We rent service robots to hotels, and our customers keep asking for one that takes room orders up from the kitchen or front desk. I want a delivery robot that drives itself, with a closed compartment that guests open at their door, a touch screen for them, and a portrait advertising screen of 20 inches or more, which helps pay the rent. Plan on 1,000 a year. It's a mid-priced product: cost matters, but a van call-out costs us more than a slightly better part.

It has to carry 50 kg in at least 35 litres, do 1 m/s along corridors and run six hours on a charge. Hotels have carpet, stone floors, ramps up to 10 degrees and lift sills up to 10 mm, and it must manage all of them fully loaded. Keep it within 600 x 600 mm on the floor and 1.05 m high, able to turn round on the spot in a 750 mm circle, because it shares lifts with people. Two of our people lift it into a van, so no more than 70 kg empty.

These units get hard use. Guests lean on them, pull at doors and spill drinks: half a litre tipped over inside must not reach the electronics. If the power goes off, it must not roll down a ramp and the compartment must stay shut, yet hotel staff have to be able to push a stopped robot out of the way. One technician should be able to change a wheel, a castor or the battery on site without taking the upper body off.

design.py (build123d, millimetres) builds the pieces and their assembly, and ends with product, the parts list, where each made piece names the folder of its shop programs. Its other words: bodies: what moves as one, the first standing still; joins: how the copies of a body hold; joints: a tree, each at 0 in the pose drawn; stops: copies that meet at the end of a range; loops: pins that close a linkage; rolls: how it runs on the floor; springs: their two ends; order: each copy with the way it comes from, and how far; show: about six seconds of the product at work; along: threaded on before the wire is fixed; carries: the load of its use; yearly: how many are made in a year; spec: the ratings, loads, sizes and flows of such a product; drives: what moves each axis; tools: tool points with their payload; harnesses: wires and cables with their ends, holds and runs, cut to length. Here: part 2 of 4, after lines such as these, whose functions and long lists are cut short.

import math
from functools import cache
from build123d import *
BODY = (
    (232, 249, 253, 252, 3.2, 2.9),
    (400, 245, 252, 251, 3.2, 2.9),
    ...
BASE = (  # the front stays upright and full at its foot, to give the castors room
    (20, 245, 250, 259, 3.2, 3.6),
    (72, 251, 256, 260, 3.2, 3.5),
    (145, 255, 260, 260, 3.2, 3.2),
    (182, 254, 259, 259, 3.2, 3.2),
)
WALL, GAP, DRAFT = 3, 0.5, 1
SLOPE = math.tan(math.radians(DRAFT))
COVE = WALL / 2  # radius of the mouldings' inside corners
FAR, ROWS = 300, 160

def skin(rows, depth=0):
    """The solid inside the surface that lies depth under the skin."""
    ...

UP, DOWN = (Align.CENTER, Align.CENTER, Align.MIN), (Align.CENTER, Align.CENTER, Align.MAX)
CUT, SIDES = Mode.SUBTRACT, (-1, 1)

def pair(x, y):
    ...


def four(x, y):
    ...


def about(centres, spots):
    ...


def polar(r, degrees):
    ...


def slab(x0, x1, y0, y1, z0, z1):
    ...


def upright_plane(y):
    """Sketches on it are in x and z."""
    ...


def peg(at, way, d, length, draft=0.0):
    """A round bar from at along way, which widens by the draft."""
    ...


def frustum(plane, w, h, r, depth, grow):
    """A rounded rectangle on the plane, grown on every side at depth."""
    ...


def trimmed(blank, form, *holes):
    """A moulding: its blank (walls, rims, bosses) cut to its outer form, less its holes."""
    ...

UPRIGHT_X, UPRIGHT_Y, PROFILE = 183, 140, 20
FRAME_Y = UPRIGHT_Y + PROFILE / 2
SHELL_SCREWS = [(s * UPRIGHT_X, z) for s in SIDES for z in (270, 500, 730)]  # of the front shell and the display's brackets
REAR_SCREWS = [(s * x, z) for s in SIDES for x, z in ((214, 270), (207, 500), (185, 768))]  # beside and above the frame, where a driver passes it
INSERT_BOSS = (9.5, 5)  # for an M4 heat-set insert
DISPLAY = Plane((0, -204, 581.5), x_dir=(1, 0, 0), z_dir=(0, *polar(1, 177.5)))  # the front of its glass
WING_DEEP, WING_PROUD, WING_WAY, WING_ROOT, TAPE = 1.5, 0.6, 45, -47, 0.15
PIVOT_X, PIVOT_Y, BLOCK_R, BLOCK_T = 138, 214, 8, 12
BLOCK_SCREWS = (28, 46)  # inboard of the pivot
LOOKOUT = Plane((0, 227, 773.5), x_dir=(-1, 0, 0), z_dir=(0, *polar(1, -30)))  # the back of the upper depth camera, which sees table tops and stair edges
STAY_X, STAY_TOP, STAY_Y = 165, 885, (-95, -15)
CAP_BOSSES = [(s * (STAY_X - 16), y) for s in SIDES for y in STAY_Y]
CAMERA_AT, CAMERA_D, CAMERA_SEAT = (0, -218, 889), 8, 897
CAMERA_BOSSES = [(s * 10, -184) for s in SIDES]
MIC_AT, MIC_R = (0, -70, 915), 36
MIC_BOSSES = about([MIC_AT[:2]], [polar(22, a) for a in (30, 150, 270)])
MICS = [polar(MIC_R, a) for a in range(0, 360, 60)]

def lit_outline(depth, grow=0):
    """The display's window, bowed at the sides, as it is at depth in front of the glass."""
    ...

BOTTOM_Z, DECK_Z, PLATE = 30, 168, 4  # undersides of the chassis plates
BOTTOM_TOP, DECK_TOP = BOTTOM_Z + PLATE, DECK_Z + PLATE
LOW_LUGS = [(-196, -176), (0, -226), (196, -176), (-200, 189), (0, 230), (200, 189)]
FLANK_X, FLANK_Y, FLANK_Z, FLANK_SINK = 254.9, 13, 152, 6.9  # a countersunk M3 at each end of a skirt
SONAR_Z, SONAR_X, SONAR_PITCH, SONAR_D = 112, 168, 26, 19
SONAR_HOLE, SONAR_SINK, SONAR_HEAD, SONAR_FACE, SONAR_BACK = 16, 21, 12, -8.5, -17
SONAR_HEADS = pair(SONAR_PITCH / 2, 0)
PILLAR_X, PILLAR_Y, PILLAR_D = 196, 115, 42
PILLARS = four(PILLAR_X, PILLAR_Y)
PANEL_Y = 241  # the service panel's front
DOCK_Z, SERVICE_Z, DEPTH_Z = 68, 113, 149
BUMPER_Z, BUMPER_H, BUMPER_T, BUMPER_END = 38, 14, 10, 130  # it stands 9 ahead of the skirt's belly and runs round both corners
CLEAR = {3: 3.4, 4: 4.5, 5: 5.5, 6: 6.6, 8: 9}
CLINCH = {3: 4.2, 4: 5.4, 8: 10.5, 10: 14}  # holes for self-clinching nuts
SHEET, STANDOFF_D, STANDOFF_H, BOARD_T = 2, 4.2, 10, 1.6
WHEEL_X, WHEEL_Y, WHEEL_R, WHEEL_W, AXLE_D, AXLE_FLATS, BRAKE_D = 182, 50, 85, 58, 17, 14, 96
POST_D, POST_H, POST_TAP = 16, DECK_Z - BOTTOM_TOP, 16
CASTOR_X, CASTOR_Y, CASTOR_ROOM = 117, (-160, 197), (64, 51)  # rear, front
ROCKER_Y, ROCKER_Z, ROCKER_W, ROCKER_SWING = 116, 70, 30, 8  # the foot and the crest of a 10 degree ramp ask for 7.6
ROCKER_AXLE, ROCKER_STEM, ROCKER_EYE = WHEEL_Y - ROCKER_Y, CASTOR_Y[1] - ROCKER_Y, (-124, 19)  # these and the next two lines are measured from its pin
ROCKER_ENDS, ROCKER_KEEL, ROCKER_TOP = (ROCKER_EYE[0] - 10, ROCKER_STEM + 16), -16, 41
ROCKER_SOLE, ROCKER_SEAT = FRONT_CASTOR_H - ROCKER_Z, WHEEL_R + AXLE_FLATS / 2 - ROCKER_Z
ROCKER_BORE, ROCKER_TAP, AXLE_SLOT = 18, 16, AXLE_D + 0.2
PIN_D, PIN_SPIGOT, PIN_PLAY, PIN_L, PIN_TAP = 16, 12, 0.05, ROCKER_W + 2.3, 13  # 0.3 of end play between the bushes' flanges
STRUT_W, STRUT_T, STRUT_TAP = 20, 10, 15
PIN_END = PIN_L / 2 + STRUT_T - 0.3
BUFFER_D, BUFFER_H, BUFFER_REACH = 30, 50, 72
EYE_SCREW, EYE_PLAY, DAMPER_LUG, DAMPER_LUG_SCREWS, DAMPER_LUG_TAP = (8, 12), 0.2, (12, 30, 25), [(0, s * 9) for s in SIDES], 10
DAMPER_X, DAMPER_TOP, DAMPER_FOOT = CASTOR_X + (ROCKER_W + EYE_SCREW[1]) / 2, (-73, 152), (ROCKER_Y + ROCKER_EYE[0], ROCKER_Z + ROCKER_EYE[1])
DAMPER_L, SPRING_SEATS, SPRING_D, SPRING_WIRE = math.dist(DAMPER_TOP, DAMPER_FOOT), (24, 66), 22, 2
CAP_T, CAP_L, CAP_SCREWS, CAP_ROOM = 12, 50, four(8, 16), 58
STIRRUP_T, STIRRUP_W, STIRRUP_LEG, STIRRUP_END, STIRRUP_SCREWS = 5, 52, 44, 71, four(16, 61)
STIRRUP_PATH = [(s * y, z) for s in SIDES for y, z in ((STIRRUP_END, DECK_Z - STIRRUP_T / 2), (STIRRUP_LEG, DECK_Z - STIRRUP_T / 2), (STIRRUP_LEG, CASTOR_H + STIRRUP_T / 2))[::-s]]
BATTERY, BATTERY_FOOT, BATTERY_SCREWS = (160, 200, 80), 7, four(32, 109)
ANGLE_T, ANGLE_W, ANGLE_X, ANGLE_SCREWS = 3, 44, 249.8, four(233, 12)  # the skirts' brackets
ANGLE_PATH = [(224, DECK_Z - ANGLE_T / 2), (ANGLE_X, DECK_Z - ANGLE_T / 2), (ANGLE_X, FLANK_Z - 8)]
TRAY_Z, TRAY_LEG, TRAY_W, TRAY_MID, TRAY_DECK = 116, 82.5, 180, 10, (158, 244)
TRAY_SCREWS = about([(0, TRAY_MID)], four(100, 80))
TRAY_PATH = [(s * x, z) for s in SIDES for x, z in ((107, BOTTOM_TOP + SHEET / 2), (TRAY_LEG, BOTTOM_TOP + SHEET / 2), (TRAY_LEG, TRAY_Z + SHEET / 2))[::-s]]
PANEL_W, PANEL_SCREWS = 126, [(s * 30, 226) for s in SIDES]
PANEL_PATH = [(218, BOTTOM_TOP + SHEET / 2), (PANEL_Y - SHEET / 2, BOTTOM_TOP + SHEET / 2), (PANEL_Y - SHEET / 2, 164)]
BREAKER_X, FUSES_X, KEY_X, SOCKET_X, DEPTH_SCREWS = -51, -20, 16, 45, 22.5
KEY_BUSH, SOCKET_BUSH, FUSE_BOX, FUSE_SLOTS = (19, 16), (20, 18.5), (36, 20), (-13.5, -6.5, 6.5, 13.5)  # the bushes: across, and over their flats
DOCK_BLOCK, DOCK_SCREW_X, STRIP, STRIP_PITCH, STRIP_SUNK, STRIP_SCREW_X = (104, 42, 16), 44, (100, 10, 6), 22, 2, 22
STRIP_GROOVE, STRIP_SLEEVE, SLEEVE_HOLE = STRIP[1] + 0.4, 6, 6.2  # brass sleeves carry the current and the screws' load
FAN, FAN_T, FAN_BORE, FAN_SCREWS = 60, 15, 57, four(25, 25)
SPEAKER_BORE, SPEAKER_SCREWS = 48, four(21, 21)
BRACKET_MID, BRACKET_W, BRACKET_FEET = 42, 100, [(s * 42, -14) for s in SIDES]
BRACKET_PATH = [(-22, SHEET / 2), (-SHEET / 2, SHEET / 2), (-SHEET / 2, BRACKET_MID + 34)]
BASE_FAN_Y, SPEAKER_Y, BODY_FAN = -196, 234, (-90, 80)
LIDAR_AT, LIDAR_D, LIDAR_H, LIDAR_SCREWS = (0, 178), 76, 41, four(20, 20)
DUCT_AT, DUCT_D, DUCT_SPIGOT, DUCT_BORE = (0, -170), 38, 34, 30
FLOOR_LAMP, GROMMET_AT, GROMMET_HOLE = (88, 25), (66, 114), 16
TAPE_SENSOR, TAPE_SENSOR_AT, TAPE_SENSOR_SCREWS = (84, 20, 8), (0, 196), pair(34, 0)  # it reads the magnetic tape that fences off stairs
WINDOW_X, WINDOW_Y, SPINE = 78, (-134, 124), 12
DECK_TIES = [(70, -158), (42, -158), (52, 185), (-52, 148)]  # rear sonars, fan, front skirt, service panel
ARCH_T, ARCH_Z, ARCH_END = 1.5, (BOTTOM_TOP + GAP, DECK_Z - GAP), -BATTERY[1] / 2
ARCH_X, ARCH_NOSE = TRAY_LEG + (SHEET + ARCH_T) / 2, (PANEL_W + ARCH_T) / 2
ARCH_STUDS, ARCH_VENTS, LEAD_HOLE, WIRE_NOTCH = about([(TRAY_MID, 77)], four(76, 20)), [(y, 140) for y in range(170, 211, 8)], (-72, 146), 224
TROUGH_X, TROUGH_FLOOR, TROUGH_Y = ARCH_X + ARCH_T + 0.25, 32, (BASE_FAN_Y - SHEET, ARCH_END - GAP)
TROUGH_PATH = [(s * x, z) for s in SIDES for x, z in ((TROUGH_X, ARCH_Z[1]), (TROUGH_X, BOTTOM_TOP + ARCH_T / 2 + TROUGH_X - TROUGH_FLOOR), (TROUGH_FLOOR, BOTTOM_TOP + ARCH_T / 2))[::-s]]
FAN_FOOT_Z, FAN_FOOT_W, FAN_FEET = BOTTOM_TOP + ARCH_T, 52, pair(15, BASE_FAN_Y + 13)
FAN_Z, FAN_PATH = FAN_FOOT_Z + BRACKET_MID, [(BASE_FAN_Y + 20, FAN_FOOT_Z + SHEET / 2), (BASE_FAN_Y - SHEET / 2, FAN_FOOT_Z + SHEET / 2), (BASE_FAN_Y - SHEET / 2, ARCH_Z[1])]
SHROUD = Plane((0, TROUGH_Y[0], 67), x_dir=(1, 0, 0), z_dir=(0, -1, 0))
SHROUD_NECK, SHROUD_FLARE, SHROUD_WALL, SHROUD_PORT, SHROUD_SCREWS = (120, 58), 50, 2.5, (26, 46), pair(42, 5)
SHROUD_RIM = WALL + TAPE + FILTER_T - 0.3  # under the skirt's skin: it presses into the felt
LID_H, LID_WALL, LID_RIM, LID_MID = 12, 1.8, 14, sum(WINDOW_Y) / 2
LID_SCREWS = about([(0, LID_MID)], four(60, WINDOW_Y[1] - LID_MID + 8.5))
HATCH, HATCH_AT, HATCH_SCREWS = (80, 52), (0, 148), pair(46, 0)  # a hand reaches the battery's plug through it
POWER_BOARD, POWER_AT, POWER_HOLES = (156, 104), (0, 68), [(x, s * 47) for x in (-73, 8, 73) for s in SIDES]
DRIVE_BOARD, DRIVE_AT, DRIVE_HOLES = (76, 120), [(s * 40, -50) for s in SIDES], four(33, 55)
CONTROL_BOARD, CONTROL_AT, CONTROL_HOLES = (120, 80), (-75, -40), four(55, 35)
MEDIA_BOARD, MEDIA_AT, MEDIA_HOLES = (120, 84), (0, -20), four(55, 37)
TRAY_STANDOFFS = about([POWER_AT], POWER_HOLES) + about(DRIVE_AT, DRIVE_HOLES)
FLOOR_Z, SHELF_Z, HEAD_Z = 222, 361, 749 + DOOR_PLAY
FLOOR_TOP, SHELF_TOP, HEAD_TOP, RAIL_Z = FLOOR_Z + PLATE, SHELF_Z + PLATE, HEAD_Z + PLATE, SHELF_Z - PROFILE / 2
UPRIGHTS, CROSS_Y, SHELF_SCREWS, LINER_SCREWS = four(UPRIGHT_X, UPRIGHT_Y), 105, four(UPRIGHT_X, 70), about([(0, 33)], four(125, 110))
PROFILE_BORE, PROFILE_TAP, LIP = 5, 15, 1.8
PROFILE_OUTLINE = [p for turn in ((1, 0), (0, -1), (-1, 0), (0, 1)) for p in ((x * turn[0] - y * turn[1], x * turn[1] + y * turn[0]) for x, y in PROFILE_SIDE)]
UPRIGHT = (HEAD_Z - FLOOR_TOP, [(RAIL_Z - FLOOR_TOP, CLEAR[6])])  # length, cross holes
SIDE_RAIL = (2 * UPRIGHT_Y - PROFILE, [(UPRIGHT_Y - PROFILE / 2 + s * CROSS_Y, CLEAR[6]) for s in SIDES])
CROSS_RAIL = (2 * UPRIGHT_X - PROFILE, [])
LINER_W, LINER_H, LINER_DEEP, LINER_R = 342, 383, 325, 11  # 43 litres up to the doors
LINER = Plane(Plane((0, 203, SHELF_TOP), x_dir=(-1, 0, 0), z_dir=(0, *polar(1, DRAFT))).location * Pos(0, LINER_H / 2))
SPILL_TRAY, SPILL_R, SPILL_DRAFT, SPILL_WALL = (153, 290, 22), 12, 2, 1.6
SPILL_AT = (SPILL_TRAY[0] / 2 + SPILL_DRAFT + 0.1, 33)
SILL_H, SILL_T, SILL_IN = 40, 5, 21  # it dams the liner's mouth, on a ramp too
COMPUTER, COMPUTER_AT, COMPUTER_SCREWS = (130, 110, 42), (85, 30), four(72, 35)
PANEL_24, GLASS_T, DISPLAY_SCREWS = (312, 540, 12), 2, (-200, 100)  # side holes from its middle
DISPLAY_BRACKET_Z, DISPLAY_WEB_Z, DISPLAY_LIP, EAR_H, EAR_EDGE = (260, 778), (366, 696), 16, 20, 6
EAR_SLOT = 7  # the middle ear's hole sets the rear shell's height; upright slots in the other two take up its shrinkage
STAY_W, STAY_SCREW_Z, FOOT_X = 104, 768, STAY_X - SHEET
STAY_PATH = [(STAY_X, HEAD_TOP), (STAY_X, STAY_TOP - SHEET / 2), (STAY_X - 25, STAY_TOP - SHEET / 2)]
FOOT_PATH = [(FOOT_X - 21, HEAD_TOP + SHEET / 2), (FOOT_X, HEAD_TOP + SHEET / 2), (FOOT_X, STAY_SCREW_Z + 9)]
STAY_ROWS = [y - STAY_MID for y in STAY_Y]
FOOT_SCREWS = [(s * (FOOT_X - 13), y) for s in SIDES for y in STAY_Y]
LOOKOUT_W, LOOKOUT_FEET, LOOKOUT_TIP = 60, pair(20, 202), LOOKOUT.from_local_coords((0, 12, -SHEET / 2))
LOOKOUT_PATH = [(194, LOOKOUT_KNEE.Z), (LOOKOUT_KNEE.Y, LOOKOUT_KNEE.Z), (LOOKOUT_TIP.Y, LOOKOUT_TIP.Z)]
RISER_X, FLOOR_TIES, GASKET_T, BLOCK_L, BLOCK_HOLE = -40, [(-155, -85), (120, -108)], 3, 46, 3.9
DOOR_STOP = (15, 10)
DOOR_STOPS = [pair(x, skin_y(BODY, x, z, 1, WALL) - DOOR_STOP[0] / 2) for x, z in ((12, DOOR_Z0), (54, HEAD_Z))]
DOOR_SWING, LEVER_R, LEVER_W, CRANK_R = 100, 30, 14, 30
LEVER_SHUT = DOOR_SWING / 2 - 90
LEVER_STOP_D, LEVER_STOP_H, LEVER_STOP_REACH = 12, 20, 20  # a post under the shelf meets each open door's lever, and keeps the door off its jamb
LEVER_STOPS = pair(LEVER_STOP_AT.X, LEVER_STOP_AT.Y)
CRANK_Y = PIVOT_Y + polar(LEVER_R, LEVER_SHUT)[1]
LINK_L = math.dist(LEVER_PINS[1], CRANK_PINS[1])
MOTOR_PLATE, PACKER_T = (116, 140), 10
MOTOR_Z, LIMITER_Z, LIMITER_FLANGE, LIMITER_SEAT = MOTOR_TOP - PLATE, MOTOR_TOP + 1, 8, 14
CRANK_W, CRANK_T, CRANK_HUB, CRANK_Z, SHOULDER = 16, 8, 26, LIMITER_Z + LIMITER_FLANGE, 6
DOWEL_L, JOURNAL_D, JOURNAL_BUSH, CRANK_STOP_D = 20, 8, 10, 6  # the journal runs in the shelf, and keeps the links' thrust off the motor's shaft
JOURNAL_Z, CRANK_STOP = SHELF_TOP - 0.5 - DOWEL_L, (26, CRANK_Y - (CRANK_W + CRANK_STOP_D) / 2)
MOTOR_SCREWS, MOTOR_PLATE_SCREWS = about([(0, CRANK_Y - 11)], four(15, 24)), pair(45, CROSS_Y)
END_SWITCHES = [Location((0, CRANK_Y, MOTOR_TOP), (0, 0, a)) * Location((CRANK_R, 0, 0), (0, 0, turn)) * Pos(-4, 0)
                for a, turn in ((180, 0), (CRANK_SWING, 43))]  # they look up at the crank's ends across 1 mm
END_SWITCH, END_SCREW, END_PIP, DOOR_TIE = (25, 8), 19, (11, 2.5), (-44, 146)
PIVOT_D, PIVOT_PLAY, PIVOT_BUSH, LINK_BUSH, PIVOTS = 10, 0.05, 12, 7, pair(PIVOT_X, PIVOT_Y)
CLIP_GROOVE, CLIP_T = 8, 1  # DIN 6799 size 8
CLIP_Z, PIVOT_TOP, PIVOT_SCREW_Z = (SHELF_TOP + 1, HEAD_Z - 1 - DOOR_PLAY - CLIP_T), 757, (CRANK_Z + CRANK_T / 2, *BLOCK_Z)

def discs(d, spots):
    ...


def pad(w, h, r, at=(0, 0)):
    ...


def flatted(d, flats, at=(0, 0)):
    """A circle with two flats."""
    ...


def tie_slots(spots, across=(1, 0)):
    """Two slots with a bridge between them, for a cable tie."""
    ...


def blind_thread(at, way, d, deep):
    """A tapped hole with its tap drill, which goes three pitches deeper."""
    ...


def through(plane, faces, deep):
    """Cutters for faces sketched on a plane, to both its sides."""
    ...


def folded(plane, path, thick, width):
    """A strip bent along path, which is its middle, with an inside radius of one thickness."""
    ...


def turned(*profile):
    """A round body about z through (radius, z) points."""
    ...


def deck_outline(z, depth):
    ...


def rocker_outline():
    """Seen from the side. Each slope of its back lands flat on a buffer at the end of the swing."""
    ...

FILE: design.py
@cache
def make_rocker():
    with BuildPart() as rocker:
        with BuildSketch(Plane.YZ):
            add(rocker_outline())
            Circle(ROCKER_BORE / 2, mode=CUT)
        extrude(amount=ROCKER_W / 2, both=True)
        chamfer([edge for edge in rocker.edges() if edge.is_closed], 0.5)
        add(slab(-ROCKER_W, ROCKER_W, ROCKER_AXLE - AXLE_SLOT / 2, ROCKER_AXLE + AXLE_SLOT / 2, ROCKER_SOLE, ROCKER_SEAT), mode=CUT)
        add([blind_thread((x, ROCKER_AXLE + y, ROCKER_SOLE), (0, 0, 1), 6, ROCKER_TAP) for x, y in CAP_SCREWS], mode=CUT)
        add([peg((0, ROCKER_STEM, 0), (0, 0, 1), 10, ROCKER_TOP), peg((ROCKER_W / 2, *ROCKER_EYE), (-1, 0, 0), 6, ROCKER_W)], mode=CUT)
    return rocker.part


@cache
def make_rocker_pin():
    """Its spigots locate it in two struts, and a screw at each end draws the strut against its shoulder."""
    with BuildPart() as pin:
        Cylinder((PIN_D - PIN_PLAY) / 2, PIN_L)
        chamfer(pin.edges().filter_by(GeomType.CIRCLE), 0.5)
        Cylinder((PIN_SPIGOT - PIN_PLAY) / 2, 2 * PIN_END)
        chamfer([edge for edge in pin.edges() if abs(edge.center().Z) > PIN_END - 0.1], 0.5)
        add([blind_thread((0, 0, s * PIN_END), (0, 0, -s), 6, PIN_TAP) for s in SIDES], mode=CUT)
    return pin.part


@cache
def make_rocker_strut():
    with BuildPart() as strut:
        Box(STRUT_T, STRUT_W, POST_H, align=UP)
        add(through(Plane.YZ, discs(PIN_SPIGOT, [(0, ROCKER_Z - BOTTOM_TOP)]), STRUT_T), mode=CUT)
        add([blind_thread((0, 0, z), (0, 0, way), 5, STRUT_TAP) for z, way in ((0, 1), (POST_H, -1))], mode=CUT)
    return strut.part


@cache
def make_damper_lug():
    with BuildPart() as lug:
        Box(*DAMPER_LUG, align=DOWN)
        add(through(Plane.YZ, discs(6, [(0, DAMPER_TOP[1] - DECK_Z)]), DAMPER_LUG[0]), mode=CUT)
        add([blind_thread((*at, 0), (0, 0, -1), 5, DAMPER_LUG_TAP) for at in DAMPER_LUG_SCREWS], mode=CUT)
    return lug.part


@cache
def make_axle_cap():
    with BuildPart() as cap:
        with BuildSketch():
            RectangleRounded(ROCKER_W + 2, CAP_L, 4)
            add(discs(CLEAR[6], CAP_SCREWS), mode=CUT)
        extrude(amount=CAP_T)
    return cap.part


def tube(d, bore, length):
    with BuildPart() as sleeve:
        Cylinder(d / 2, length, align=UP)
        Hole(bore / 2)
    return sleeve.part


@cache
def make_castor_stirrup():
    with BuildPart() as stirrup:
        add(folded(Plane.YZ, STIRRUP_PATH, STIRRUP_T, STIRRUP_W))
        add(through(Plane.XY, [*discs(CLINCH[10], [(0, 0)]), *discs(5, STIRRUP_SCREWS)], FAR), mode=CUT)
    return stirrup.part


@cache
def make_skirt_bracket():
    with BuildPart() as angle:
        add(folded(Plane.XZ, ANGLE_PATH, ANGLE_T, ANGLE_W))
        add([*through(Plane.XY, discs(CLEAR[4], ANGLE_SCREWS[1::2]), FAR), *through(Plane.YZ, discs(3, pair(FLANK_Y, FLANK_Z)), FAR)], mode=CUT)
    return angle.part


def make_board_tray():
    with BuildPart() as tray:
        add(folded(upright_plane(TRAY_MID), TRAY_PATH, SHEET, TRAY_W))
        with BuildSketch(Plane.XY.offset(TRAY_Z)):
            RectangleRounded(*TRAY_DECK, 4)
        extrude(amount=SHEET)
        add([*through(Plane.XY, [*discs(STANDOFF_D, TRAY_STANDOFFS), *discs(CLEAR[4], TRAY_SCREWS)], FAR), *through(Plane.YZ, discs(4, ARCH_STUDS), FAR)], mode=CUT)
        add(through(Plane.XY, [pad(38, CAP_ROOM, 3, at) for at in pair(CASTOR_X, WHEEL_Y)], FAR), mode=CUT)  # its feet leave the axles' way free
    return tray.part


def arch_path(side):
    return [(side * x, y) for x, y in ((ARCH_X, ARCH_END), (ARCH_X, 132), (ARCH_NOSE, 132 + ARCH_X - ARCH_NOSE), (ARCH_NOSE, PANEL_Y))]


def wheel_arch(side):
    low, high = ARCH_Z
    with BuildPart() as arch:
        add(folded(Plane.XY.offset((low + high) / 2), arch_path(side), ARCH_T, high - low))
        add(through(Plane.YZ, [*discs(CLEAR[4], ARCH_STUDS), *discs(GROMMET_HOLE, [LEAD_HOLE]), *(pad(4, 30, 1.9, at) for at in ARCH_VENTS)], FAR), mode=CUT)
        add(through(Plane.YZ, [pad(TRAY_W + 3, 8, 1, (TRAY_MID, low)), *[pad(14, 16, 4, (WIRE_NOTCH, high))] * (side > 0)], FAR), mode=CUT)  # for the tray's foot and the front skirt's lead
    return arch.part


def make_left_wheel_arch():
    return wheel_arch(-1)


def make_right_wheel_arch():
    return wheel_arch(1)


def make_air_trough():
    rear, front = TROUGH_Y
    with BuildPart() as trough:
        add(folded(upright_plane((rear + front) / 2), TROUGH_PATH, ARCH_T, front - rear))
        with BuildSketch(upright_plane(front)):  # a notch for the battery's foot, cut square to the slopes
            Polygon((96, 0), (0, 96), (-96, 0), align=None)
        extrude(amount=17, dir=(0, -1, 0), mode=CUT)
        add(through(Plane.XY, discs(CLEAR[4], FAN_FEET), FAR), mode=CUT)
    return trough.part


def make_fan_bracket():
    x, low, top, port = TROUGH_X - ARCH_T / 2 - 0.4, FAN_FOOT_Z + 2.5 * SHEET, ARCH_Z[1], SHROUD.origin.Z + SHROUD_PORT[1] / 2
    with BuildPart() as wall:
        add(folded(Plane.YZ, FAN_PATH, SHEET, FAN_FOOT_W))
        with BuildSketch(upright_plane(BASE_FAN_Y)):
            Polygon(*((s * u, z) for s in SIDES for u, z in ((x, top), (x, low + x - TROUGH_FLOOR - 4), (TROUGH_FLOOR + 4, low))[::-s]), align=None)
        extrude(amount=SHEET, dir=(0, -1, 0))
        inlet = discs(FAN_BORE, [(0, FAN_Z)])[0] - pad(2 * FAN, FAN, 1, (0, port + FAN / 2))
        holes = [*discs(CLINCH[4], about([(0, FAN_Z)], FAN_SCREWS) + about([(0, SHROUD.origin.Z)], SHROUD_SCREWS)), pad(8, 12, 3, (DECK_TIES[0][0], top))]
        add([*through(Plane.XZ, [inlet.face(), *holes], FAR), *through(Plane.XY.offset(FAN_FOOT_Z), discs(CLINCH[4], FAN_FEET), SHEET)], mode=CUT)
    return wall.part


def shroud_form(depth):
    """The outside or inside of the funnel from the fan's bracket to the felt, which runs on past its rim."""
    (w, h), flare = SHROUD_NECK, math.radians(SHROUD_FLARE)
    ends = [SHROUD.offset(z) * pad(w + 2 * (z * math.tan(flare) - depth / math.cos(flare)), h + 2 * (z * SLOPE - depth), 8 - depth).outer_wire() for z in (depth, 60 + depth)]
    horn = Solid.make_loft(ends, ruled=True)
    return horn.fillet(COVE + SHROUD_WALL - depth, horn.edges().group_by(Axis.Y)[-1])


def shroud_holes():
    ports = [pad(*SHROUD_PORT, 4, at) for at in pair(SHROUD_PORT[0] / 2 + 5, 0)]
    return [Solid.extrude(SHROUD * face, SHROUD.z_dir * 2 * SHROUD_WALL) for face in ports + discs(CLEAR[4], SHROUD_SCREWS)]


def make_fan_shroud():
    return trimmed(shroud_form(0) - shroud_form(SHROUD_WALL), skin(BASE, SHROUD_RIM), *shroud_holes())


def lid_form(depth, margin=0):
    """What lies under the lid's outside or inside."""
    w, long, rise = 2 * WINDOW_X, WINDOW_Y[1] - WINDOW_Y[0], LID_WALL - depth
    dome = frustum(Plane.XY.offset(rise), w + 2 * rise, long + 2 * rise, 8 + rise, LID_H - LID_WALL, -1)
    dome = dome.fillet(2 + rise, dome.edges().group_by(Axis.Z)[-1])
    x, y = w / 2 + LID_RIM - 4 + margin, long / 2 + LID_RIM + margin
    return dome + slab(-x, x, -y, y, -10 - depth, rise)


def lid_holes():
    """Drilled through its rim: place, way, diameter and depth."""
    return [((x, y - LID_MID, LID_WALL), (0, 0, -1), CLEAR[4], LID_WALL) for x, y in LID_SCREWS]


def make_bay_lid():
    with BuildPart() as lid:
        add(lid_form(0))
        add([lid_form(LID_WALL, 1), *(peg(*hole) for hole in lid_holes())], mode=CUT)
    return lid.part


def make_battery_hatch():
    with BuildPart() as hatch:
        with BuildSketch():
            RectangleRounded(HATCH[0] + 26, HATCH[1] + 8, 6)
            add(discs(CLEAR[4], HATCH_SCREWS), mode=CUT)
        extrude(amount=ARCH_T)
    return hatch.part


def camera_cutouts(z):
    """For a depth camera's plug and screws."""
    return [pad(22, 14, 3, (0, z)), *discs(CLEAR[3], pair(DEPTH_SCREWS, z))]


def make_service_panel():
    with BuildPart() as panel:
        add(folded(Plane.YZ, PANEL_PATH, SHEET, PANEL_W))
        add(through(Plane.XY, [*discs(CLEAR[4], PANEL_SCREWS), *discs(CLEAR[5], LOW_LUGS[4:5])], FAR), mode=CUT)  # the middle one clears a skirt screw
        with BuildSketch(upright_plane(PANEL_Y)):
            add([*discs(12.2, [(BREAKER_X, SERVICE_Z)]), pad(*(size + 0.2 for size in FUSE_BOX), 1, (FUSES_X, SERVICE_Z))])  # M12 bush, fuse holder
            add([flatted(d + 0.2, flats + 0.2, (x, SERVICE_Z)) for x, (d, flats) in ((KEY_X, KEY_BUSH), (SOCKET_X, SOCKET_BUSH))])  # 19 mm key switch and GX20, which their flats keep from turning
            add([pad(72, 36, 3, (0, DOCK_Z)), *discs(CLEAR[4], [(s * DOCK_SCREW_X, DOCK_Z) for s in SIDES])])
            add(camera_cutouts(DEPTH_Z))
        extrude(amount=SHEET, dir=(0, -1, 0), mode=CUT)
    return panel.part


def make_contact_block():
    w, h, t = DOCK_BLOCK
    with BuildPart() as block:
        Box(w, h, t, align=UP)
        with Locations(*((0, s * STRIP_PITCH / 2, t) for s in SIDES)):
            Box(w, STRIP_GROOVE, STRIP_SUNK, align=DOWN, mode=CUT)
        add(through(Plane.XY, [*discs(SLEEVE_HOLE, four(STRIP_SCREW_X, STRIP_PITCH / 2)), *discs(4, [(s * DOCK_SCREW_X, 0) for s in SIDES])], t), mode=CUT)
    return block.part


@cache
def make_charging_strip():
    with BuildPart() as strip:
        with BuildSketch():
            RectangleRounded(*STRIP[:2], 3)
            add(discs(4, [(s * STRIP_SCREW_X, 0) for s in SIDES]), mode=CUT)
        extrude(amount=STRIP[2])
    return strip.part


def make_speaker_bracket():
    with BuildPart() as angle:
        add(folded(Plane.YZ, BRACKET_PATH, SHEET, BRACKET_W))
        add(through(Plane.XY, discs(CLEAR[4], BRACKET_FEET), SHEET), mode=CUT)
        add(through(Plane.XZ.shift_origin((0, 0, BRACKET_MID)), [*discs(SPEAKER_BORE, [(0, 0)]), *discs(CLINCH[3], SPEAKER_SCREWS)], SHEET), mode=CUT)
    return angle.part


@cache
def make_pillar():
    with BuildPart() as pillar:
        Cylinder(PILLAR_D / 2, FLOOR_Z - DECK_TOP, align=UP)
        chamfer(pillar.edges().filter_by(GeomType.CIRCLE), 0.5)
        Hole(CLEAR[8] / 2)
    return pillar.part


def make_cable_duct():
    with BuildPart() as duct:
        Cylinder(DUCT_SPIGOT / 2, FLOOR_TOP - DECK_Z, align=UP)
        chamfer(duct.edges().filter_by(GeomType.CIRCLE), 0.5)
        with Locations((0, 0, PLATE)):
            Cylinder(DUCT_D / 2, FLOOR_Z - DECK_TOP, align=UP)
        Hole(DUCT_BORE / 2)
    return duct.part


def board(size, holes):
    with BuildPart() as laminate:
        with BuildSketch():
            RectangleRounded(*size, 2)
            add(discs(3.2, holes), mode=CUT)
        extrude(amount=BOARD_T)
    return laminate.part


def make_power_board():
    return board(POWER_BOARD, POWER_HOLES)


@cache
def make_drive_board():
    return board(DRIVE_BOARD, DRIVE_HOLES)


def make_control_board():
    return board(CONTROL_BOARD, CONTROL_HOLES)


# ---------------------------------------------------------------- upper frame
def make_body_floor():
    with BuildPart() as floor:
        with BuildSketch():
            add(deck_outline(BODY[0][0] + 1, 11))
            add([*discs(CLEAR[8], PILLARS), *discs(CLEAR[6], UPRIGHTS), *discs(DUCT_SPIGOT + 0.4, [DUCT_AT]), *discs(STANDOFF_D, about([CONTROL_AT], CONTROL_HOLES))], mode=CUT)
            add(discs(4, [*about([COMPUTER_AT], COMPUTER_SCREWS), *about([BODY_FAN], FAN_SCREWS), *about([(0, SPEAKER_Y)], BRACKET_FEET)]), mode=CUT)
            add([pad(5, round(2 * math.sqrt((FAN_BORE / 2) ** 2 - x * x)), 2, (BODY_FAN[0] + x, BODY_FAN[1])) for x in (9 * (k - 2.5) for k in range(6))], mode=CUT)  # the fan's inlet
            add(tie_slots(FLOOR_TIES, (0, 1)), mode=CUT)
        extrude(amount=PLATE, dir=(0, 0, 1))
    return floor.part


def make_shelf():
    with BuildPart() as shelf:
        with BuildSketch():
            add(deck_outline(SHELF_TOP, WALL + 2))
            add([pad(2 * FAR, FAR, 1, (0, -UPRIGHT_Y + PROFILE / 2 + 4 - FAR / 2)), *(pad(PROFILE + 1, PROFILE + 1, 1, (s * UPRIGHT_X, UPRIGHT_Y)) for s in SIDES)], mode=CUT)
            add([*discs(CLEAR[5], SHELF_SCREWS), *discs(4, LINER_SCREWS + DOOR_STOPS[0]), *discs(PIVOT_BUSH, PIVOTS), *discs(JOURNAL_BUSH, [(0, CRANK_Y)])], mode=CUT)
            add(discs(CLEAR[6], LEVER_STOPS), mode=CUT)
        extrude(amount=PLATE, dir=(0, 0, 1))
    return shelf.part


def make_head_plate():
    with BuildPart() as plate:
        with BuildSketch():
            add(deck_outline(HEAD_TOP, WALL + 1.5))
            add([pad(2 * FAR, FAR, 1, (0, GAP - FRAME_Y - FAR / 2)), pad(160, 40, 6, (0, -FRAME_Y))], mode=CUT)  # the cables rise through the notch
            add([*discs(CLEAR[6], UPRIGHTS), *discs(4, FOOT_SCREWS + LOOKOUT_FEET + DOOR_STOPS[1]), *discs(PIVOT_BUSH, PIVOTS), *discs(STANDOFF_D, about([MEDIA_AT], MEDIA_HOLES))], mode=CUT)
        extrude(amount=PLATE, dir=(0, 0, 1))
    return plate.part


def profile(length, cross_holes):
    with BuildPart() as bar:
        with BuildSketch():
            Polygon(*PROFILE_OUTLINE[::-1], align=None)
            Circle(PROFILE_BORE / 2, mode=CUT)
        extrude(amount=length)
        add([peg((0, 0, z), (0, 0, way), 6, PROFILE_TAP) for z, way in ((0, 1), (length, -1))], mode=CUT)
        for z, d in cross_holes:
            add(peg((0, -PROFILE / 2, z), (0, 1, 0), d, PROFILE), mode=CUT)
    return bar.part


@cache
def make_upright():
    return profile(*UPRIGHT)


@cache
def make_side_rail():
    return profile(*SIDE_RAIL)


@cache
def make_cross_rail():
    return profile(*CROSS_RAIL)


def liner_form(depth, past=0):
    """The tub's outside or inside; its mouth lies on z = 0."""
    grow = past * SLOPE - depth
    tub = frustum(Plane.XY.offset(past), LINER_W + 2 * grow, LINER_H + 2 * grow, LINER_R + grow, depth - past - LINER_DEEP, (depth - past - LINER_DEEP) * SLOPE)
    return tub.fillet(WALL + 2 - depth, tub.edges().group_by(Axis.Z)[0])


def liner_holes():
    """Drilled through its floor: place, way, diameter and depth."""
    up = LINER.to_local_coords(LINER.origin + Vector(0, 0, 1))
    return [(tuple(LINER.to_local_coords(Vector(x, y, SHELF_TOP - 0.1))), tuple(up), CLEAR[4], WALL + 2) for x, y in LINER_SCREWS]


def make_liner():
    with BuildPart() as liner:
        add(liner_form(0))
        add(liner_form(WALL, 1), mode=CUT)
        add([peg(*hole) for hole in liner_holes()], mode=CUT)
    return liner.part


def make_liner_sill():
    inset = WALL + SILL_IN * SLOPE + 0.05
    with BuildPart() as sill:
        with BuildSketch():
            RectangleRounded(LINER_W - 2 * inset, LINER_H - 2 * inset, LINER_R - inset)
            split(bisect_by=upright_plane(inset + SILL_H - LINER_H / 2))
        extrude(amount=SILL_T)
    return sill.part


def spill_tray_form(depth, past=0):
    """The tray's outside or inside. Two domes in its floor sit over the liner's screws, and keep it in place."""
    w, long, high = SPILL_TRAY
    lean = SPILL_DRAFT / high
    grow = depth * lean - depth
    pan = frustum(Plane.XY.offset(depth), w + 2 * grow, long + 2 * grow, SPILL_R + grow, high + past - depth, (high + past - depth) * lean)
    domes = [Pos(x - SPILL_AT[0], y - SPILL_AT[1], -9.5) * Solid.make_sphere(14 + depth, angle1=-90) for x, y in LINER_SCREWS if x > 0]
    return pan.fillet(5 - depth, pan.edges().group_by(Axis.Z)[0]) - domes


@cache
def make_spill_tray():
    with BuildPart() as tray:
        add(spill_tray_form(0))
        add(spill_tray_form(SPILL_WALL, 1), mode=CUT)
    return tray.part


def display_screw(side, along):
    return DISPLAY.from_local_coords((side * (PANEL_24[0] / 2 + SHEET), along, -GLASS_T - PANEL_24[2] / 2))


def display_path(side):
    x, y = PANEL_24[0] / 2 + SHEET / 2, -FRAME_Y - SHEET / 2
    return [(side * (UPRIGHT_X + PROFILE / 2), y), (side * x, y), (side * x, -215)]


def display_bracket(side):
    """Its web carries the display, and its three ears the rear shell."""
    z0, z1 = DISPLAY_BRACKET_Z
    ears, fixes = ([at for at in spots if side * at[0] > 0] for spots in (REAR_SCREWS, SHELL_SCREWS))
    ear_holes = [*discs(CLEAR[4], ears[1:2]), *(pad(CLEAR[4], EAR_SLOT, 2, at) for at in ears[::2])]
    with BuildPart() as angle:
        add(folded(Plane.XY.offset((z0 + z1) / 2), display_path(side), SHEET, z1 - z0))
        split(bisect_by=DISPLAY.offset(-1), keep=Keep.BOTTOM)
        add([slab(-FAR, FAR, -FAR, -FRAME_Y - DISPLAY_LIP, *span) for span in zip(DISPLAY_BRACKET_Z, DISPLAY_WEB_Z)], mode=CUT)
        with BuildSketch(upright_plane(-FRAME_Y)):
            add([pad(abs(x) + EAR_EDGE - UPRIGHT_X, EAR_H, 4, ((x + side * (UPRIGHT_X + EAR_EDGE)) / 2, z)) for x, z in ears if abs(x) > UPRIGHT_X + PROFILE / 2])
        extrude(amount=SHEET, dir=(0, -1, 0))
        add([peg(display_screw(side, v), (-side, 0, 0), CLEAR[4], SHEET) for v in DISPLAY_SCREWS], mode=CUT)
        add(through(Plane.XZ, [*discs(CLEAR[5], fixes), *ear_holes, pad(40, 21, 5, (side * (UPRIGHT_X + 9.5), RAIL_Z))], FAR), mode=CUT)  # the notch clears the side rail's screw
    return angle.part


def make_left_display_bracket():
    return display_bracket(-1)


def make_right_display_bracket():
    return display_bracket(1)


def make_display_gasket():
    with BuildPart() as gasket:
        with BuildSketch():
            add(lit_outline(0, 4.5))
            add(lit_outline(0, 0.5), mode=CUT)
        extrude(amount=GASKET_T, dir=(0, 0, 1))
    return gasket.part


@cache
def make_cap_stay():
    with BuildPart() as stay:
        add(folded(Plane.XZ, STAY_PATH, SHEET, STAY_W))
        add(through(Plane.XY.offset(STAY_TOP), discs(CLEAR[4], [(CAP_BOSSES[-1][0], y) for y in STAY_ROWS]), SHEET), mode=CUT)
        add(through(Plane.YZ, discs(CLEAR[4], [(y, STAY_SCREW_Z) for y in STAY_ROWS]), FAR), mode=CUT)
    return stay.part


@cache
def make_stay_foot():
    with BuildPart() as foot:
        add(folded(Plane.XZ, FOOT_PATH, SHEET, STAY_W))
        add(through(Plane.XY.offset(HEAD_TOP), discs(CLEAR[4], [(FOOT_SCREWS[-1][0], y) for y in STAY_ROWS]), SHEET), mode=CUT)
        add(through(Plane.YZ, discs(CLINCH[4], [(y, STAY_SCREW_Z) for y in STAY_ROWS]), FAR), mode=CUT)
    return foot.part


def make_camera_bracket():
    with BuildPart() as angle:
        add(folded(Plane.YZ, LOOKOUT_PATH, SHEET, LOOKOUT_W))
        add([*through(Plane.XY.offset(HEAD_TOP), discs(CLEAR[4], LOOKOUT_FEET), SHEET), *through(LOOKOUT, camera_cutouts(0), SHEET + 1)], mode=CUT)
    return angle.part


# ---------------------------------------------------------------- door drive
def make_motor_plate():
    with BuildPart() as plate:
        with BuildSketch():
            add(pad(*MOTOR_PLATE, 5, (0, CROSS_Y + (MOTOR_PLATE[1] - PROFILE) / 2)))
            add([*discs(14, [(0, CRANK_Y)]), *discs(CLEAR[4], MOTOR_SCREWS), *discs(CLEAR[5], MOTOR_PLATE_SCREWS), *discs(CRANK_STOP_D, [CRANK_STOP]), *tie_slots([DOOR_TIE])], mode=CUT)
            for along, d in ((END_SCREW, 3), END_PIP):
                add(discs(d, [tuple((place * Pos(along, 0)).position)[:2] for place in END_SWITCHES]), mode=CUT)
        extrude(amount=PLATE)
    return plate.part

def make_motor_packer():
    with BuildPart() as packer:
        with BuildSketch():
            add(pad(MOTOR_PLATE[0], PROFILE, 5, (0, CROSS_Y)))
            add(discs(CLEAR[5], MOTOR_PLATE_SCREWS), mode=CUT)
        extrude(amount=PACKER_T)
    return packer.part


def make_door_crank():
    with BuildPart() as crank:
        with BuildSketch():
            SlotCenterToCenter(2 * CRANK_R, CRANK_W)
            Circle(CRANK_HUB / 2)
            add([*discs(LIMITER_SEAT, [(0, 0)]), *discs(4, pair(CRANK_R, 0))], mode=CUT)
        extrude(amount=CRANK_T)
    return crank.part


@cache
def make_door_link():
    with BuildPart() as link:
        with BuildSketch():
            SlotCenterPoint((LINK_L / 2, 0), (0, 0), 14)
            add(discs(LINK_BUSH, [(0, 0), (LINK_L, 0)]), mode=CUT)
        extrude(amount=PLATE)
    return link.part


@cache
def make_door_lever():
    with BuildPart() as lever:
        with BuildSketch():
            RectangleRounded(2 * BLOCK_R, 2 * BLOCK_R, 4)
            SlotCenterPoint(polar(LEVER_R / 2, LEVER_SHUT), (0, 0), LEVER_W)
            add([*discs(PIVOT_D, [(0, 0)]), *discs(4, [polar(LEVER_R, LEVER_SHUT)])], mode=CUT)
        extrude(amount=CRANK_T / 2, both=True)
        add(peg((0, 0, 0), (0, 1, 0), CLEAR[4], BLOCK_R), mode=CUT)
    return lever.part


@cache
def make_door_pivot():
    """One shaft for the whole height of a door. A cross screw draws the lever and each hinge block tight against it."""
    with BuildPart() as pivot:
        with Locations((0, 0, CRANK_Z)):
            Cylinder((PIVOT_D - PIVOT_PLAY) / 2, PIVOT_TOP - CRANK_Z, align=UP)
        chamfer(pivot.edges().filter_by(GeomType.CIRCLE), 0.5)
        add([turned((CLIP_GROOVE / 2, z - 0.05), (PIVOT_D, z - 0.05), (PIVOT_D, z + CLIP_T), (CLIP_GROOVE / 2, z + CLIP_T)) for z in CLIP_Z], mode=CUT)
        add(through(Plane.XZ, discs(4, [(0, z) for z in PIVOT_SCREW_Z]), PIVOT_D), mode=CUT)
    return pivot.part


@cache
def make_hinge_block():
    with BuildPart() as block:
        with BuildSketch():
            add(pad(BLOCK_L + 2 * BLOCK_R, 2 * BLOCK_R, 4, (-BLOCK_L / 2, 0)))
            Circle(PIVOT_D / 2, mode=CUT)
        extrude(amount=BLOCK_T / 2, both=True)
        add([*through(Plane.XZ, discs(BLOCK_HOLE, [(-u, 0) for u in BLOCK_SCREWS]), 2 * BLOCK_R), peg((0, 0, 0), (0, -1, 0), CLEAR[4], BLOCK_R)], mode=CUT)
    return block.part

# ---------------------------------------------------------------- standard parts
BUTTON_HEADS = {3: (5.7, 1.65, 2), 4: (7.6, 2.2, 2.5), 5: (9.5, 2.75, 3), 6: (10.5, 3.3, 4), 8: (14, 4.4, 5)}  # ISO 7380: across, high, key
CAP_HEADS = {6: (10, 6, 5), 8: (13, 8, 6)}  # ISO 4762
PAN_HEADS = {2.9: (5.5, 2.4), 3.5: (6.6, 2.9)}
WASHERS = {4: (9, 4, 1.5), 5: (10, 5.3, 1), 6: (18, 6.4, 1.6)}  # across, bore, thick; M4 seals, and M6 bridges the profiles' slots
CLINCH_NUTS = {3: (6.3, 1.5), 4: (7.9, 2), 8: (12.7, 5.5), 10: (17.4, 7.5)}
SPEAKER_RIM, SET_SCREW_L, SHAFT_FLAT = 0.8, 8, 3


def hexagon(flats, z0, z1):
    return Solid.extrude(Face(Wire.make_polygon([(*polar(flats / math.sqrt(3), a), z0) for a in range(30, 390, 60)])), (0, 0, z1 - z0))


def unit(bodies, hollows=()):
    """A bought part, from its plain bodies less its hollows."""
    with BuildPart() as part:
        for body in bodies:
            add(body)
        if hollows:
            add(hollows, mode=CUT)
    return part.part


def rod(d, z0, z1, at=(0, 0)):
    return peg((*at, z0), (0, 0, 1), d, z1 - z0)


def block(w, h, r, z0, z1, at=(0, 0)):
    return Solid.extrude(Pos(0, 0, z0) * pad(w, h, r, at), (0, 0, z1 - z0))


@cache
def make_button_screw(d, length):
    head, high, key = BUTTON_HEADS[d]
    return unit([turned((0, -length), (0.4 * d, -length), (d / 2, 0.12 * d - length), (d / 2, 0), (head / 2, 0), (head / 2, 0.15 * high), (0.45 * head, 0.4 * high), (0.25 * head, high), (0, high))], [hexagon(key, 0.3 * high, high)])


@cache
def make_cap_screw(d, length):
    head, high, key = CAP_HEADS[d]
    return unit([turned((0, -length), (d / 2 - 0.6, -length), (d / 2, 0.6 - length), (d / 2, 0), (head / 2, 0), (head / 2, 0.9 * high), (0.45 * head, high), (0, high))], [hexagon(key, 0.45 * high, high)])


@cache
def make_tapping_screw(d, length):
    head, high = PAN_HEADS[d]
    return unit([turned((0, -length), (0.1 * d, -length), (d / 2, 0.8 * d - length), (d / 2, 0), (head / 2, 0), (head / 2, 0.58 * high), (head / 3, high), (0, high))],
                [slab(-w, w, -h, h, high / 2, high) for w, h in ((d / 2, 0.35), (0.35, d / 2))])


@cache
def make_countersunk_screw():
    return unit([turned((0, -8), (1.2, -8), (1.5, -7.7), (1.5, -1.86), (3.36, 0), (0, 0))], [hexagon(2, -1.3, 0)])


def make_set_screw():
    return unit([turned((0, -SET_SCREW_L), (1.55, -SET_SCREW_L), (2, 0.5 - SET_SCREW_L), (2, 0), (0, 0))], [hexagon(2, -2, 0)])


@cache
def make_shoulder_screw():
    return unit([rod(4, -8, -2), rod(3, -2, 0), rod(5, 0, SHOULDER), rod(9, SHOULDER, SHOULDER + 4)], [hexagon(2.5, SHOULDER + 2, SHOULDER + 4)])


@cache
def make_eye_screw():
    d, long = EYE_SCREW
    return unit([rod(6, -11, -2.5), rod(4.4, -2.5, 0), rod(d - 0.03, 0, long), rod(13, long, long + 5.5)], [hexagon(4, long + 2.2, long + 5.5)])


@cache
def make_clinch_stud():
    """Its head is pressed flush into the sheet."""
    return unit([rod(4, -SHEET, 6)])


@cache
def make_flanged_bush(bore, d, length, flange):
    return unit([turned((bore / 2 + 0.02, 1), (flange / 2, 1), (flange / 2, 0), (d / 2, 0), (d / 2, 1.5 - length), (d / 2 - 0.3, 1 - length), (bore / 2 + 0.02, 1 - length))])


@cache
def make_slot_nut():
    """Its sprung ball presses on the slot's floor, and keeps it where it is put."""
    section = Wire.make_polygon([(-4, s * y, z) for s in SIDES for y, z in ((2.9, 1.3), (2.9, 0), (5, 0), (5, -2.1), (4, -3.1))[::s]])
    return unit([Solid.extrude(Face(section), (12, 0, 0)), Pos(5.5, 0, -2.93) * Solid.make_sphere(1.5, angle1=-90)], [rod(5, -4, 2)])


@cache
def make_dowel(d):
    return unit([turned((0, 0), (0.4 * d, 0), (d / 2, 0.1 * d), (d / 2, DOWEL_L - 0.1 * d), (0.4 * d, DOWEL_L), (0, DOWEL_L))])


@cache
def make_insert():
    return unit([rod(INSERT_BOSS[1], -8, 0)], [rod(4, -8, 0)])


@cache
def make_board_standoff():
    return tube(STANDOFF_D, 3, STANDOFF_H)


@cache
def make_washer(d):
    return tube(*WASHERS[d])


@cache
def make_strip_sleeve():
    return tube(STRIP_SLEEVE, 4.2, DOCK_BLOCK[2] - STRIP_SUNK)


@cache
def make_lever_stop():
    return tube(LEVER_STOP_D, 6, LEVER_STOP_H)


@cache
def make_hub_bearing():
    return tube(35, AXLE_D, 10)


@cache
def make_clip():
    return unit([rod(16, 0, CLIP_T)], [rod(CLIP_GROOVE, 0, CLIP_T), slab(0, 9, -3.45, 3.45, 0, CLIP_T)])


@cache
def make_clinch_nut(d):
    across, high = CLINCH_NUTS[d]
    return unit([rod(CLINCH[d], -0.9 if d < 10 else -3, 0), rod(across, 0, high)], [rod(d, -3, high)])


@cache
def make_grommet():
    r, top = GROMMET_HOLE / 2, PLATE + 5
    barbs = turned((0, PLATE + 0.1), (r + 0.45, PLATE + 0.1), (r - 0.15, top - 0.5), (0, top - 0.5)) & slab(-FAR, FAR, -2, 2, 0, top)
    return unit([rod(18.5, -1.6, 0), rod(GROMMET_HOLE - 0.2, 0, top), barbs], [rod(12.7, -1.6, top)])


@cache
def make_lead_grommet():
    r = GROMMET_HOLE / 2
    return unit([turned((4.2, -2.5), (r - 0.5, -2.5), (r + 1.5, -0.5), (r + 1.5, 0), (r, 0), (r, ARCH_T), (r + 3, ARCH_T), (r + 3, ARCH_T + 2), (4.2, ARCH_T + 2))])


@cache
def make_panel_nut(d, flats, high):
    return unit([hexagon(flats, 0, high)], [rod(d, 0, high)])


@cache
def make_tie_mount():
    return unit([block(19, 19, 2, 0, 1.5), block(8, 9, 1, 1.5, 4.5)], [slab(-5, 5, -2.2, 2.2, 1.5, 3.3)])


@cache
def make_door_stop():
    return unit([rod(DOOR_STOP[0], 0, DOOR_STOP[1]), rod(4, -10, 0)])


@cache
def make_rocker_buffer():
    return unit([rod(BUFFER_D, 0, BUFFER_H)], [rod(8, 0, 10)])


# ---------------------------------------------------------------- bought units
HUB_END = CASTOR_X - ROCKER_W / 2 - WHEEL_X
BRAKE_FACE, HUB_BEARINGS = HUB_END + ROCKER_W + 2, (-26, 14)  # two 6003, 17 x 35 x 10


@cache
def make_hub_stator():
    """The shaft with its flats, and 27 wound teeth on a stack 120 across and 38 long."""
    flats = [slab(s * AXLE_FLATS / 2, s * AXLE_D, -AXLE_D, AXLE_D, HUB_END, BRAKE_FACE - 0.5) for s in SIDES]
    slots = [slab(44, 64, -1.5, 1.5, -20, 20).rotate(Axis.Z, 360 * k / 27) for k in range(27)]
    return unit([turned((0, HUB_END), (8, HUB_END), (8.5, HUB_END + 0.5), (8.5, -16), (10.5, -16), (10.5, -3), (38, -3), (38, -19), (60, -19), (60, 19), (38, 19), (38, 3), (10.5, 3), (10.5, 14), (8.5, 14), (8.5, 24), (0, 24))],
                [*flats, *slots])


@cache
def make_hub_rotor():
    """The rim with its magnets, both end shields, and the brake's disc."""
    return unit([turned((9.5, -35), (40, -35), (40, -33), (14, -33), (14, -28.5), (24, -28.5), (28, -27), (68, -27), (68, 27), (30, 27), (24, 29), (0, 29), (0, 25), (15.5, 25), (15.5, 24), (17.5, 24), (17.5, 14),
                        (22, 14), (22, 23), (64, 23), (64, 19), (60.6, 19), (60.6, -19), (64, -19), (64, -23), (22, -23), (22, -16), (17.5, -16), (17.5, -26), (15.5, -26), (15.5, -26.6), (9.5, -26.6))])


@cache
def make_hub_brake():
    """Keyed to the shaft. Its springs clamp the rotor's disc until its coil is fed."""
    return unit([turned((AXLE_D / 2, BRAKE_FACE), (BRAKE_D / 2, BRAKE_FACE), (BRAKE_D / 2, -30), (15, -30), (15, -32.8), (41, -32.8), (41, -35.2), (AXLE_D / 2, -35.2))])


@cache
def make_hub_tyre():
    with BuildPart() as tyre:
        Cylinder(WHEEL_R, WHEEL_W)
        fillet(tyre.edges().filter_by(GeomType.CIRCLE), 10)
        Hole(68)
        with Locations(*((0, 0, s * 7) for s in SIDES)):
            Torus(WHEEL_R, 1.5, mode=CUT)
    return tyre.part


@cache
def make_castor_stem():
    return unit([rod(10, 0, 20), hexagon(19, -5, 0), rod(8, -26, -5), rod(10, -28, -26)])


@cache
def make_castor_body(high, r, trail, width, thick):
    z, end = r - high, width / 2 - 5
    with BuildPart() as body:
        with BuildSketch(Plane.YZ):
            with Locations((-trail, z)):
                Circle(r - 6.5)
            Polygon((-trail - 17, z + 15), (r - trail - 7.5, z - 2.5), (12, -30), (12, -12), (-14, -12), align=None)
        extrude(amount=thick / 2, both=True)
        add(rod(26, z + r + 1, -5.1))
        add(Plane((0, -trail, z), z_dir=(1, 0, 0)) * turned((0, -end - 2), (5.5, -end - 2), (5.5, -end), (4, -end), (4, end), (5.5, end), (5.5, end + 2), (0, end + 2)))
        add([rod(8.2, -26, 0), rod(10.2, -28.1, -25.9)], mode=CUT)
    return body.part


@cache
def make_castor_wheel(high, r, trail, width, thick):
    face = width / 2
    with BuildPart() as wheel:
        add(rod(2 * r, thick / 2 + 0.3, face))
        fillet(wheel.edges().filter_by(GeomType.CIRCLE), 4)
        add([rod(8.2, 0, face - 5), rod(11.2, face - 5.1, face - 2.9), turned((10, face - 1.5), (r - 8.5, face - 1.5), (r - 7.5, face + 1), (9, face + 1))], mode=CUT)
    return wheel.part


def damper_eye(z, d):
    wide = EYE_SCREW[1] - 2 * EYE_PLAY
    return peg((-wide / 2, 0, z), (1, 0, 0), d, wide)


@cache
def make_damper_body():
    seat = SPRING_SEATS[0]
    return unit([damper_eye(0, 16), rod(10, 5, seat), rod(SPRING_D + 2, seat - 3, seat), rod(16, seat, 54)], [damper_eye(0, EYE_SCREW[0] + 0.02), rod(6.1, seat, 54)])


@cache
def make_damper_rod():
    seat = SPRING_SEATS[1]
    return unit([damper_eye(DAMPER_L, 16), rod(10, seat, DAMPER_L - 5), rod(SPRING_D + 2, seat, seat + 3), rod(6, 34.5, seat)], [damper_eye(DAMPER_L, EYE_SCREW[0] + 0.02)])


@cache
def make_damper_spring():
    return tube(SPRING_D, SPRING_D - 2 * SPRING_WIRE, SPRING_SEATS[1] - SPRING_SEATS[0])


def make_battery():
    w, long, high = BATTERY
    return unit([block(w, long, 6, 0, high), block(84, long + 32, 4, 0, BATTERY_FOOT), slab(-9, 9, 0, long / 2 + 2, 25, 35)],
                [*(peg((s * 3.6, long / 2 - 6, 30), (0, 1, 0), 3.5, 9) for s in SIDES), *(rod(5, 0, BATTERY_FOOT, at) for at in BATTERY_SCREWS)])


def make_lidar():
    r = LIDAR_D / 2
    return unit([turned((0, 0), (r, 0), (r, 21), (r - 3, 21), (r - 3, 22), (r - 1, 22), (r - 2, LIDAR_H - 2), (r - 4, LIDAR_H), (0, LIDAR_H))],
                [block(7.5, 2.6, 0.6, 0, 6), *(rod(3, 0, 6, at) for at in LIDAR_SCREWS), *(peg((s * 12, 28, 31), (0, 1, 0), 10, 12) for s in SIDES)])


@cache
def make_depth_camera():
    return unit([block(92, 24, 4, 0, 18)], [block(8.6, 2.8, 1.2, 0, 6.5), *(rod(3, 0, 6, (s * DEPTH_SCREWS, 0)) for s in SIDES), *(rod(d, 17, 18, (x, 0)) for x, d in ((-30, 10), (-8, 7), (10, 8), (30, 10)))])


@cache
def make_sonar():
    return unit([block(50, 24, 4, SONAR_BACK, SONAR_FACE), *(rod(SONAR_HEAD, SONAR_FACE, 0, at) for at in SONAR_HEADS)], [block(10, 4.8, 0.3, SONAR_BACK, SONAR_BACK + 4.5)])


@cache
def make_sonar_sleeve():
    """An open bezel with two holes for a pin key. Screwed onto the head from outside, it clamps the skirt against the sonar's pad."""
    r, neck, cone = SONAR_D / 2, SONAR_HOLE / 2 - 0.1, SONAR_SINK / 2
    return unit([turned((SONAR_HEAD / 2, SONAR_FACE), (neck, SONAR_FACE), (neck, neck - cone), (r, r - cone), (r, 0.4), (r - 0.6, 1), (SONAR_HEAD / 2 + 0.4, 1), (SONAR_HEAD / 2, 0.6))],
                [rod(1.2, -0.5, 1, at) for at in pair(7.7, 0)])


@cache
def make_sonar_pad():
    return unit([block(48, 24, 11, SONAR_FACE, SONAR_FACE + 6)], [rod(SONAR_HOLE, SONAR_FACE, 0, at) for at in SONAR_HEADS])


def make_bumper_strip():
    return unit([(skin(BASE, -BUMPER_T) & slab(-FAR, FAR, BUMPER_END, FAR, BUMPER_Z - BUMPER_H / 2, BUMPER_Z + BUMPER_H / 2)) - skin(BASE, -TAPE)])


def make_tape_sensor():
    w, long, high = TAPE_SENSOR
    return unit([block(w, long, 3, -high, 0)], [block(10, 4.8, 0.3, -4.5, 0), *(rod(CLEAR[4], -high, 0, at) for at in TAPE_SENSOR_SCREWS)])


def make_breaker():
    return unit([block(15, 30, 1, -32, 0), rod(12, 0, 10), rod(8, 10, 15), *(slab(-3.15, 3.15, s * 9 - 0.4, s * 9 + 0.4, -41, -32) for s in SIDES)])


def make_power_switch():
    """Run, off and push; its key is out."""
    return unit([turned((0, 0), (11, 0), (11, 2), (9.5, 3.5), (0, 3.5)), Solid.extrude(flatted(*KEY_BUSH), (0, 0, -14)), rod(15.5, -24, -14), *(slab(-1.4, 1.4, y - 0.25, y + 0.25, -32, -24) for y in (-6, 0, 6))], [slab(-0.8, 0.8, -3.5, 3.5, -8, 4)])


SOCKET_PINS = [polar(4.6, a) for a in (210, 330, 90)]  # plus, minus, pilot


def make_charging_socket():
    return unit([rod(19, -7.5, 0), rod(23, -2.5, 0), Solid.extrude(flatted(*SOCKET_BUSH), (0, 0, 11.5)), *(rod(2.4, -12, -7, at) for at in SOCKET_PINS)],
                [rod(16.2, 2, 12) - [rod(2.5, 2, 9, at) for at in SOCKET_PINS]])


def make_fuse_holder():
    w, h = FUSE_BOX
    barbs = Wire.make_polygon([(-4, s * y, z) for s in SIDES for y, z in ((h / 2 + 0.6, -SHEET - 0.1), (h / 2, -9))[::s]])
    return unit([block(w + 6, h + 4, 2, 0, 2), block(w, h, 1, -20, 0), Solid.extrude(Face(barbs), (8, 0, 0)), rod(7, 2, 11.5)],
                [rod(3, 4, 12), *(slab(x - 0.4, x + 0.4, -5.45, 5.45, -6, 2) for x in FUSE_SLOTS), *(slab(-5, 5, s * (h / 2 - 2.2), s * (h / 2 - 1.2), -20, -0.5) for s in SIDES)])


@cache
def make_blade_fuse():
    """Mini blade, ISO 8820-3."""
    return unit([block(3.8, 10.9, 0.8, 0, 8.8), *(slab(-0.4, 0.4, s * 2.65, s * 5.45, -7.5, 0) for s in SIDES)])


def make_fuse_lid():
    w, h = FUSE_BOX
    return unit([block(w + 6, h + 4, 2, 2, 13)], [block(w + 3, h + 1, 1, 2, 11.5), rod(CLEAR[3], 11, 13)])


@cache
def make_fan():
    struts = [slab(0, FAN / 2 - 1, -1.9, 1.9, 0, 2.4).rotate(Axis.Z, a) for a in (30, 150, 270)]
    blades = [slab(13, 27, -6.5, 6.5, -0.5, 0.5).rotate(Axis.X, 45).translate((0, 0, 8.5)).rotate(Axis.Z, 360 * k / 7) for k in range(7)]
    return unit([block(FAN, FAN, 4, 0, FAN_T) - rod(FAN_BORE, 0, FAN_T), *struts, rod(29, 0, FAN_T - 0.5), *blades], [rod(4.3, 0, FAN_T, at) for at in FAN_SCREWS])


def make_speaker():
    return unit([block(52, 52, 5, 0, SPEAKER_RIM), turned((0, -32), (20, -32), (20, -18), (22, -18), (23.4, 0), (0, 0))],
                [turned((0, -10), (8, -13), (21, SPEAKER_RIM), (0, SPEAKER_RIM)), *(rod(CLEAR[3], 0, 1, at) for at in SPEAKER_SCREWS)])


LAMP_L = 100


@cache
def make_light_strip():
    return unit([block(14, LAMP_L, 1, 0, 2), *(block(5, 5, 0.5, 2, 3.5, (0, 16 * (k - 2.5))) for k in range(6))])


COMPUTER_SOCKETS = {"link": (-50, -1, 17, 7), "lidar": (-26, -1, 13, 6), "depth": (-4, -1, 13, 6), "lan": (20, -1, 12, 7), "lookout": (44, -1, 13, 6), "speaker": (-45, 1, 8, 6)}  # x, face, width, height
SOCKET_Z = 16


def make_computer():
    w, long, high = COMPUTER
    return unit([block(w, long, 4, 0, high), block(w + 28, 90, 4, 0, SHEET)],
                [*(slab(x - 2.5, x + 2.5, -long, long, high - 10, high) for x in range(-56, 57, 8)), *(rod(CLEAR[4], 0, SHEET, at) for at in COMPUTER_SCREWS),
                 *(slab(x - u / 2, x + u / 2, s * long / 2, s * (long / 2 - 13), SOCKET_Z - v / 2, SOCKET_Z + v / 2) for x, s, u, v in COMPUTER_SOCKETS.values())])


MEDIA_SOCKETS = {"supply": (-12, -34, 8), "microphones": (10, -20, 12), "camera": (40, -18, 12), "touch": (20, 32, 10)}  # x, y, width
MEDIA_LAN, MEDIA_HDMI, MEDIA_UFL = -36, 30, [(-55, y) for y in (-16, 0, 16)]


def make_media_computer():
    rear = -MEDIA_BOARD[1] / 2
    return unit([block(*MEDIA_BOARD, 3, 0, BOARD_T), block(36, 30, 1, 1, 12, (-15, 6)), slab(MEDIA_LAN - 8, MEDIA_LAN + 8, rear, rear + 21, 1, 15), slab(MEDIA_HDMI - 7.5, MEDIA_HDMI + 7.5, rear, rear + 11, 1, 8),
                 *(block(w, 6, 0.5, 1, 8, (x, y)) for x, y, w in MEDIA_SOCKETS.values()), *(rod(2, 1, 3, at) for at in MEDIA_UFL)],
                [*(rod(3.2, 0, BOARD_T, at) for at in MEDIA_HOLES), *(slab(x - 1.5, x + 1.5, -10, 22, 5, 12) for x in range(-30, 1, 5))])


@cache
def make_aerial():
    return unit([turned((0, 0), (14, 0), (14, 8), (5, 14), (4, 70), (0, 72))])


def make_microphone_ring():
    return unit([rod(84, -BOARD_T, 0), block(12, 6, 0.5, -8, -1), *(rod(7, 0, 8, at) for at in MICS)], [*(rod(3.2, -2, 0, (x - MIC_AT[0], y - MIC_AT[1])) for x, y in MIC_BOSSES), *(rod(2, 1, 8, at) for at in MICS)])


def make_camera():
    seat = CAMERA_SEAT - CAMERA_AT[2]
    return unit([peg((0, 0, 0), (0, 1, 0), CAMERA_D, 18), slab(-15, 15, 17, 28, -8, seat), slab(-15, 15, 27, 40, seat - 2, seat)],
                [peg((0, 0, 0), (0, 1, 0), 4, 0.6), *(rod(3.2, 0, seat, (x, y - CAMERA_AT[1])) for x, y in CAMERA_BOSSES)])
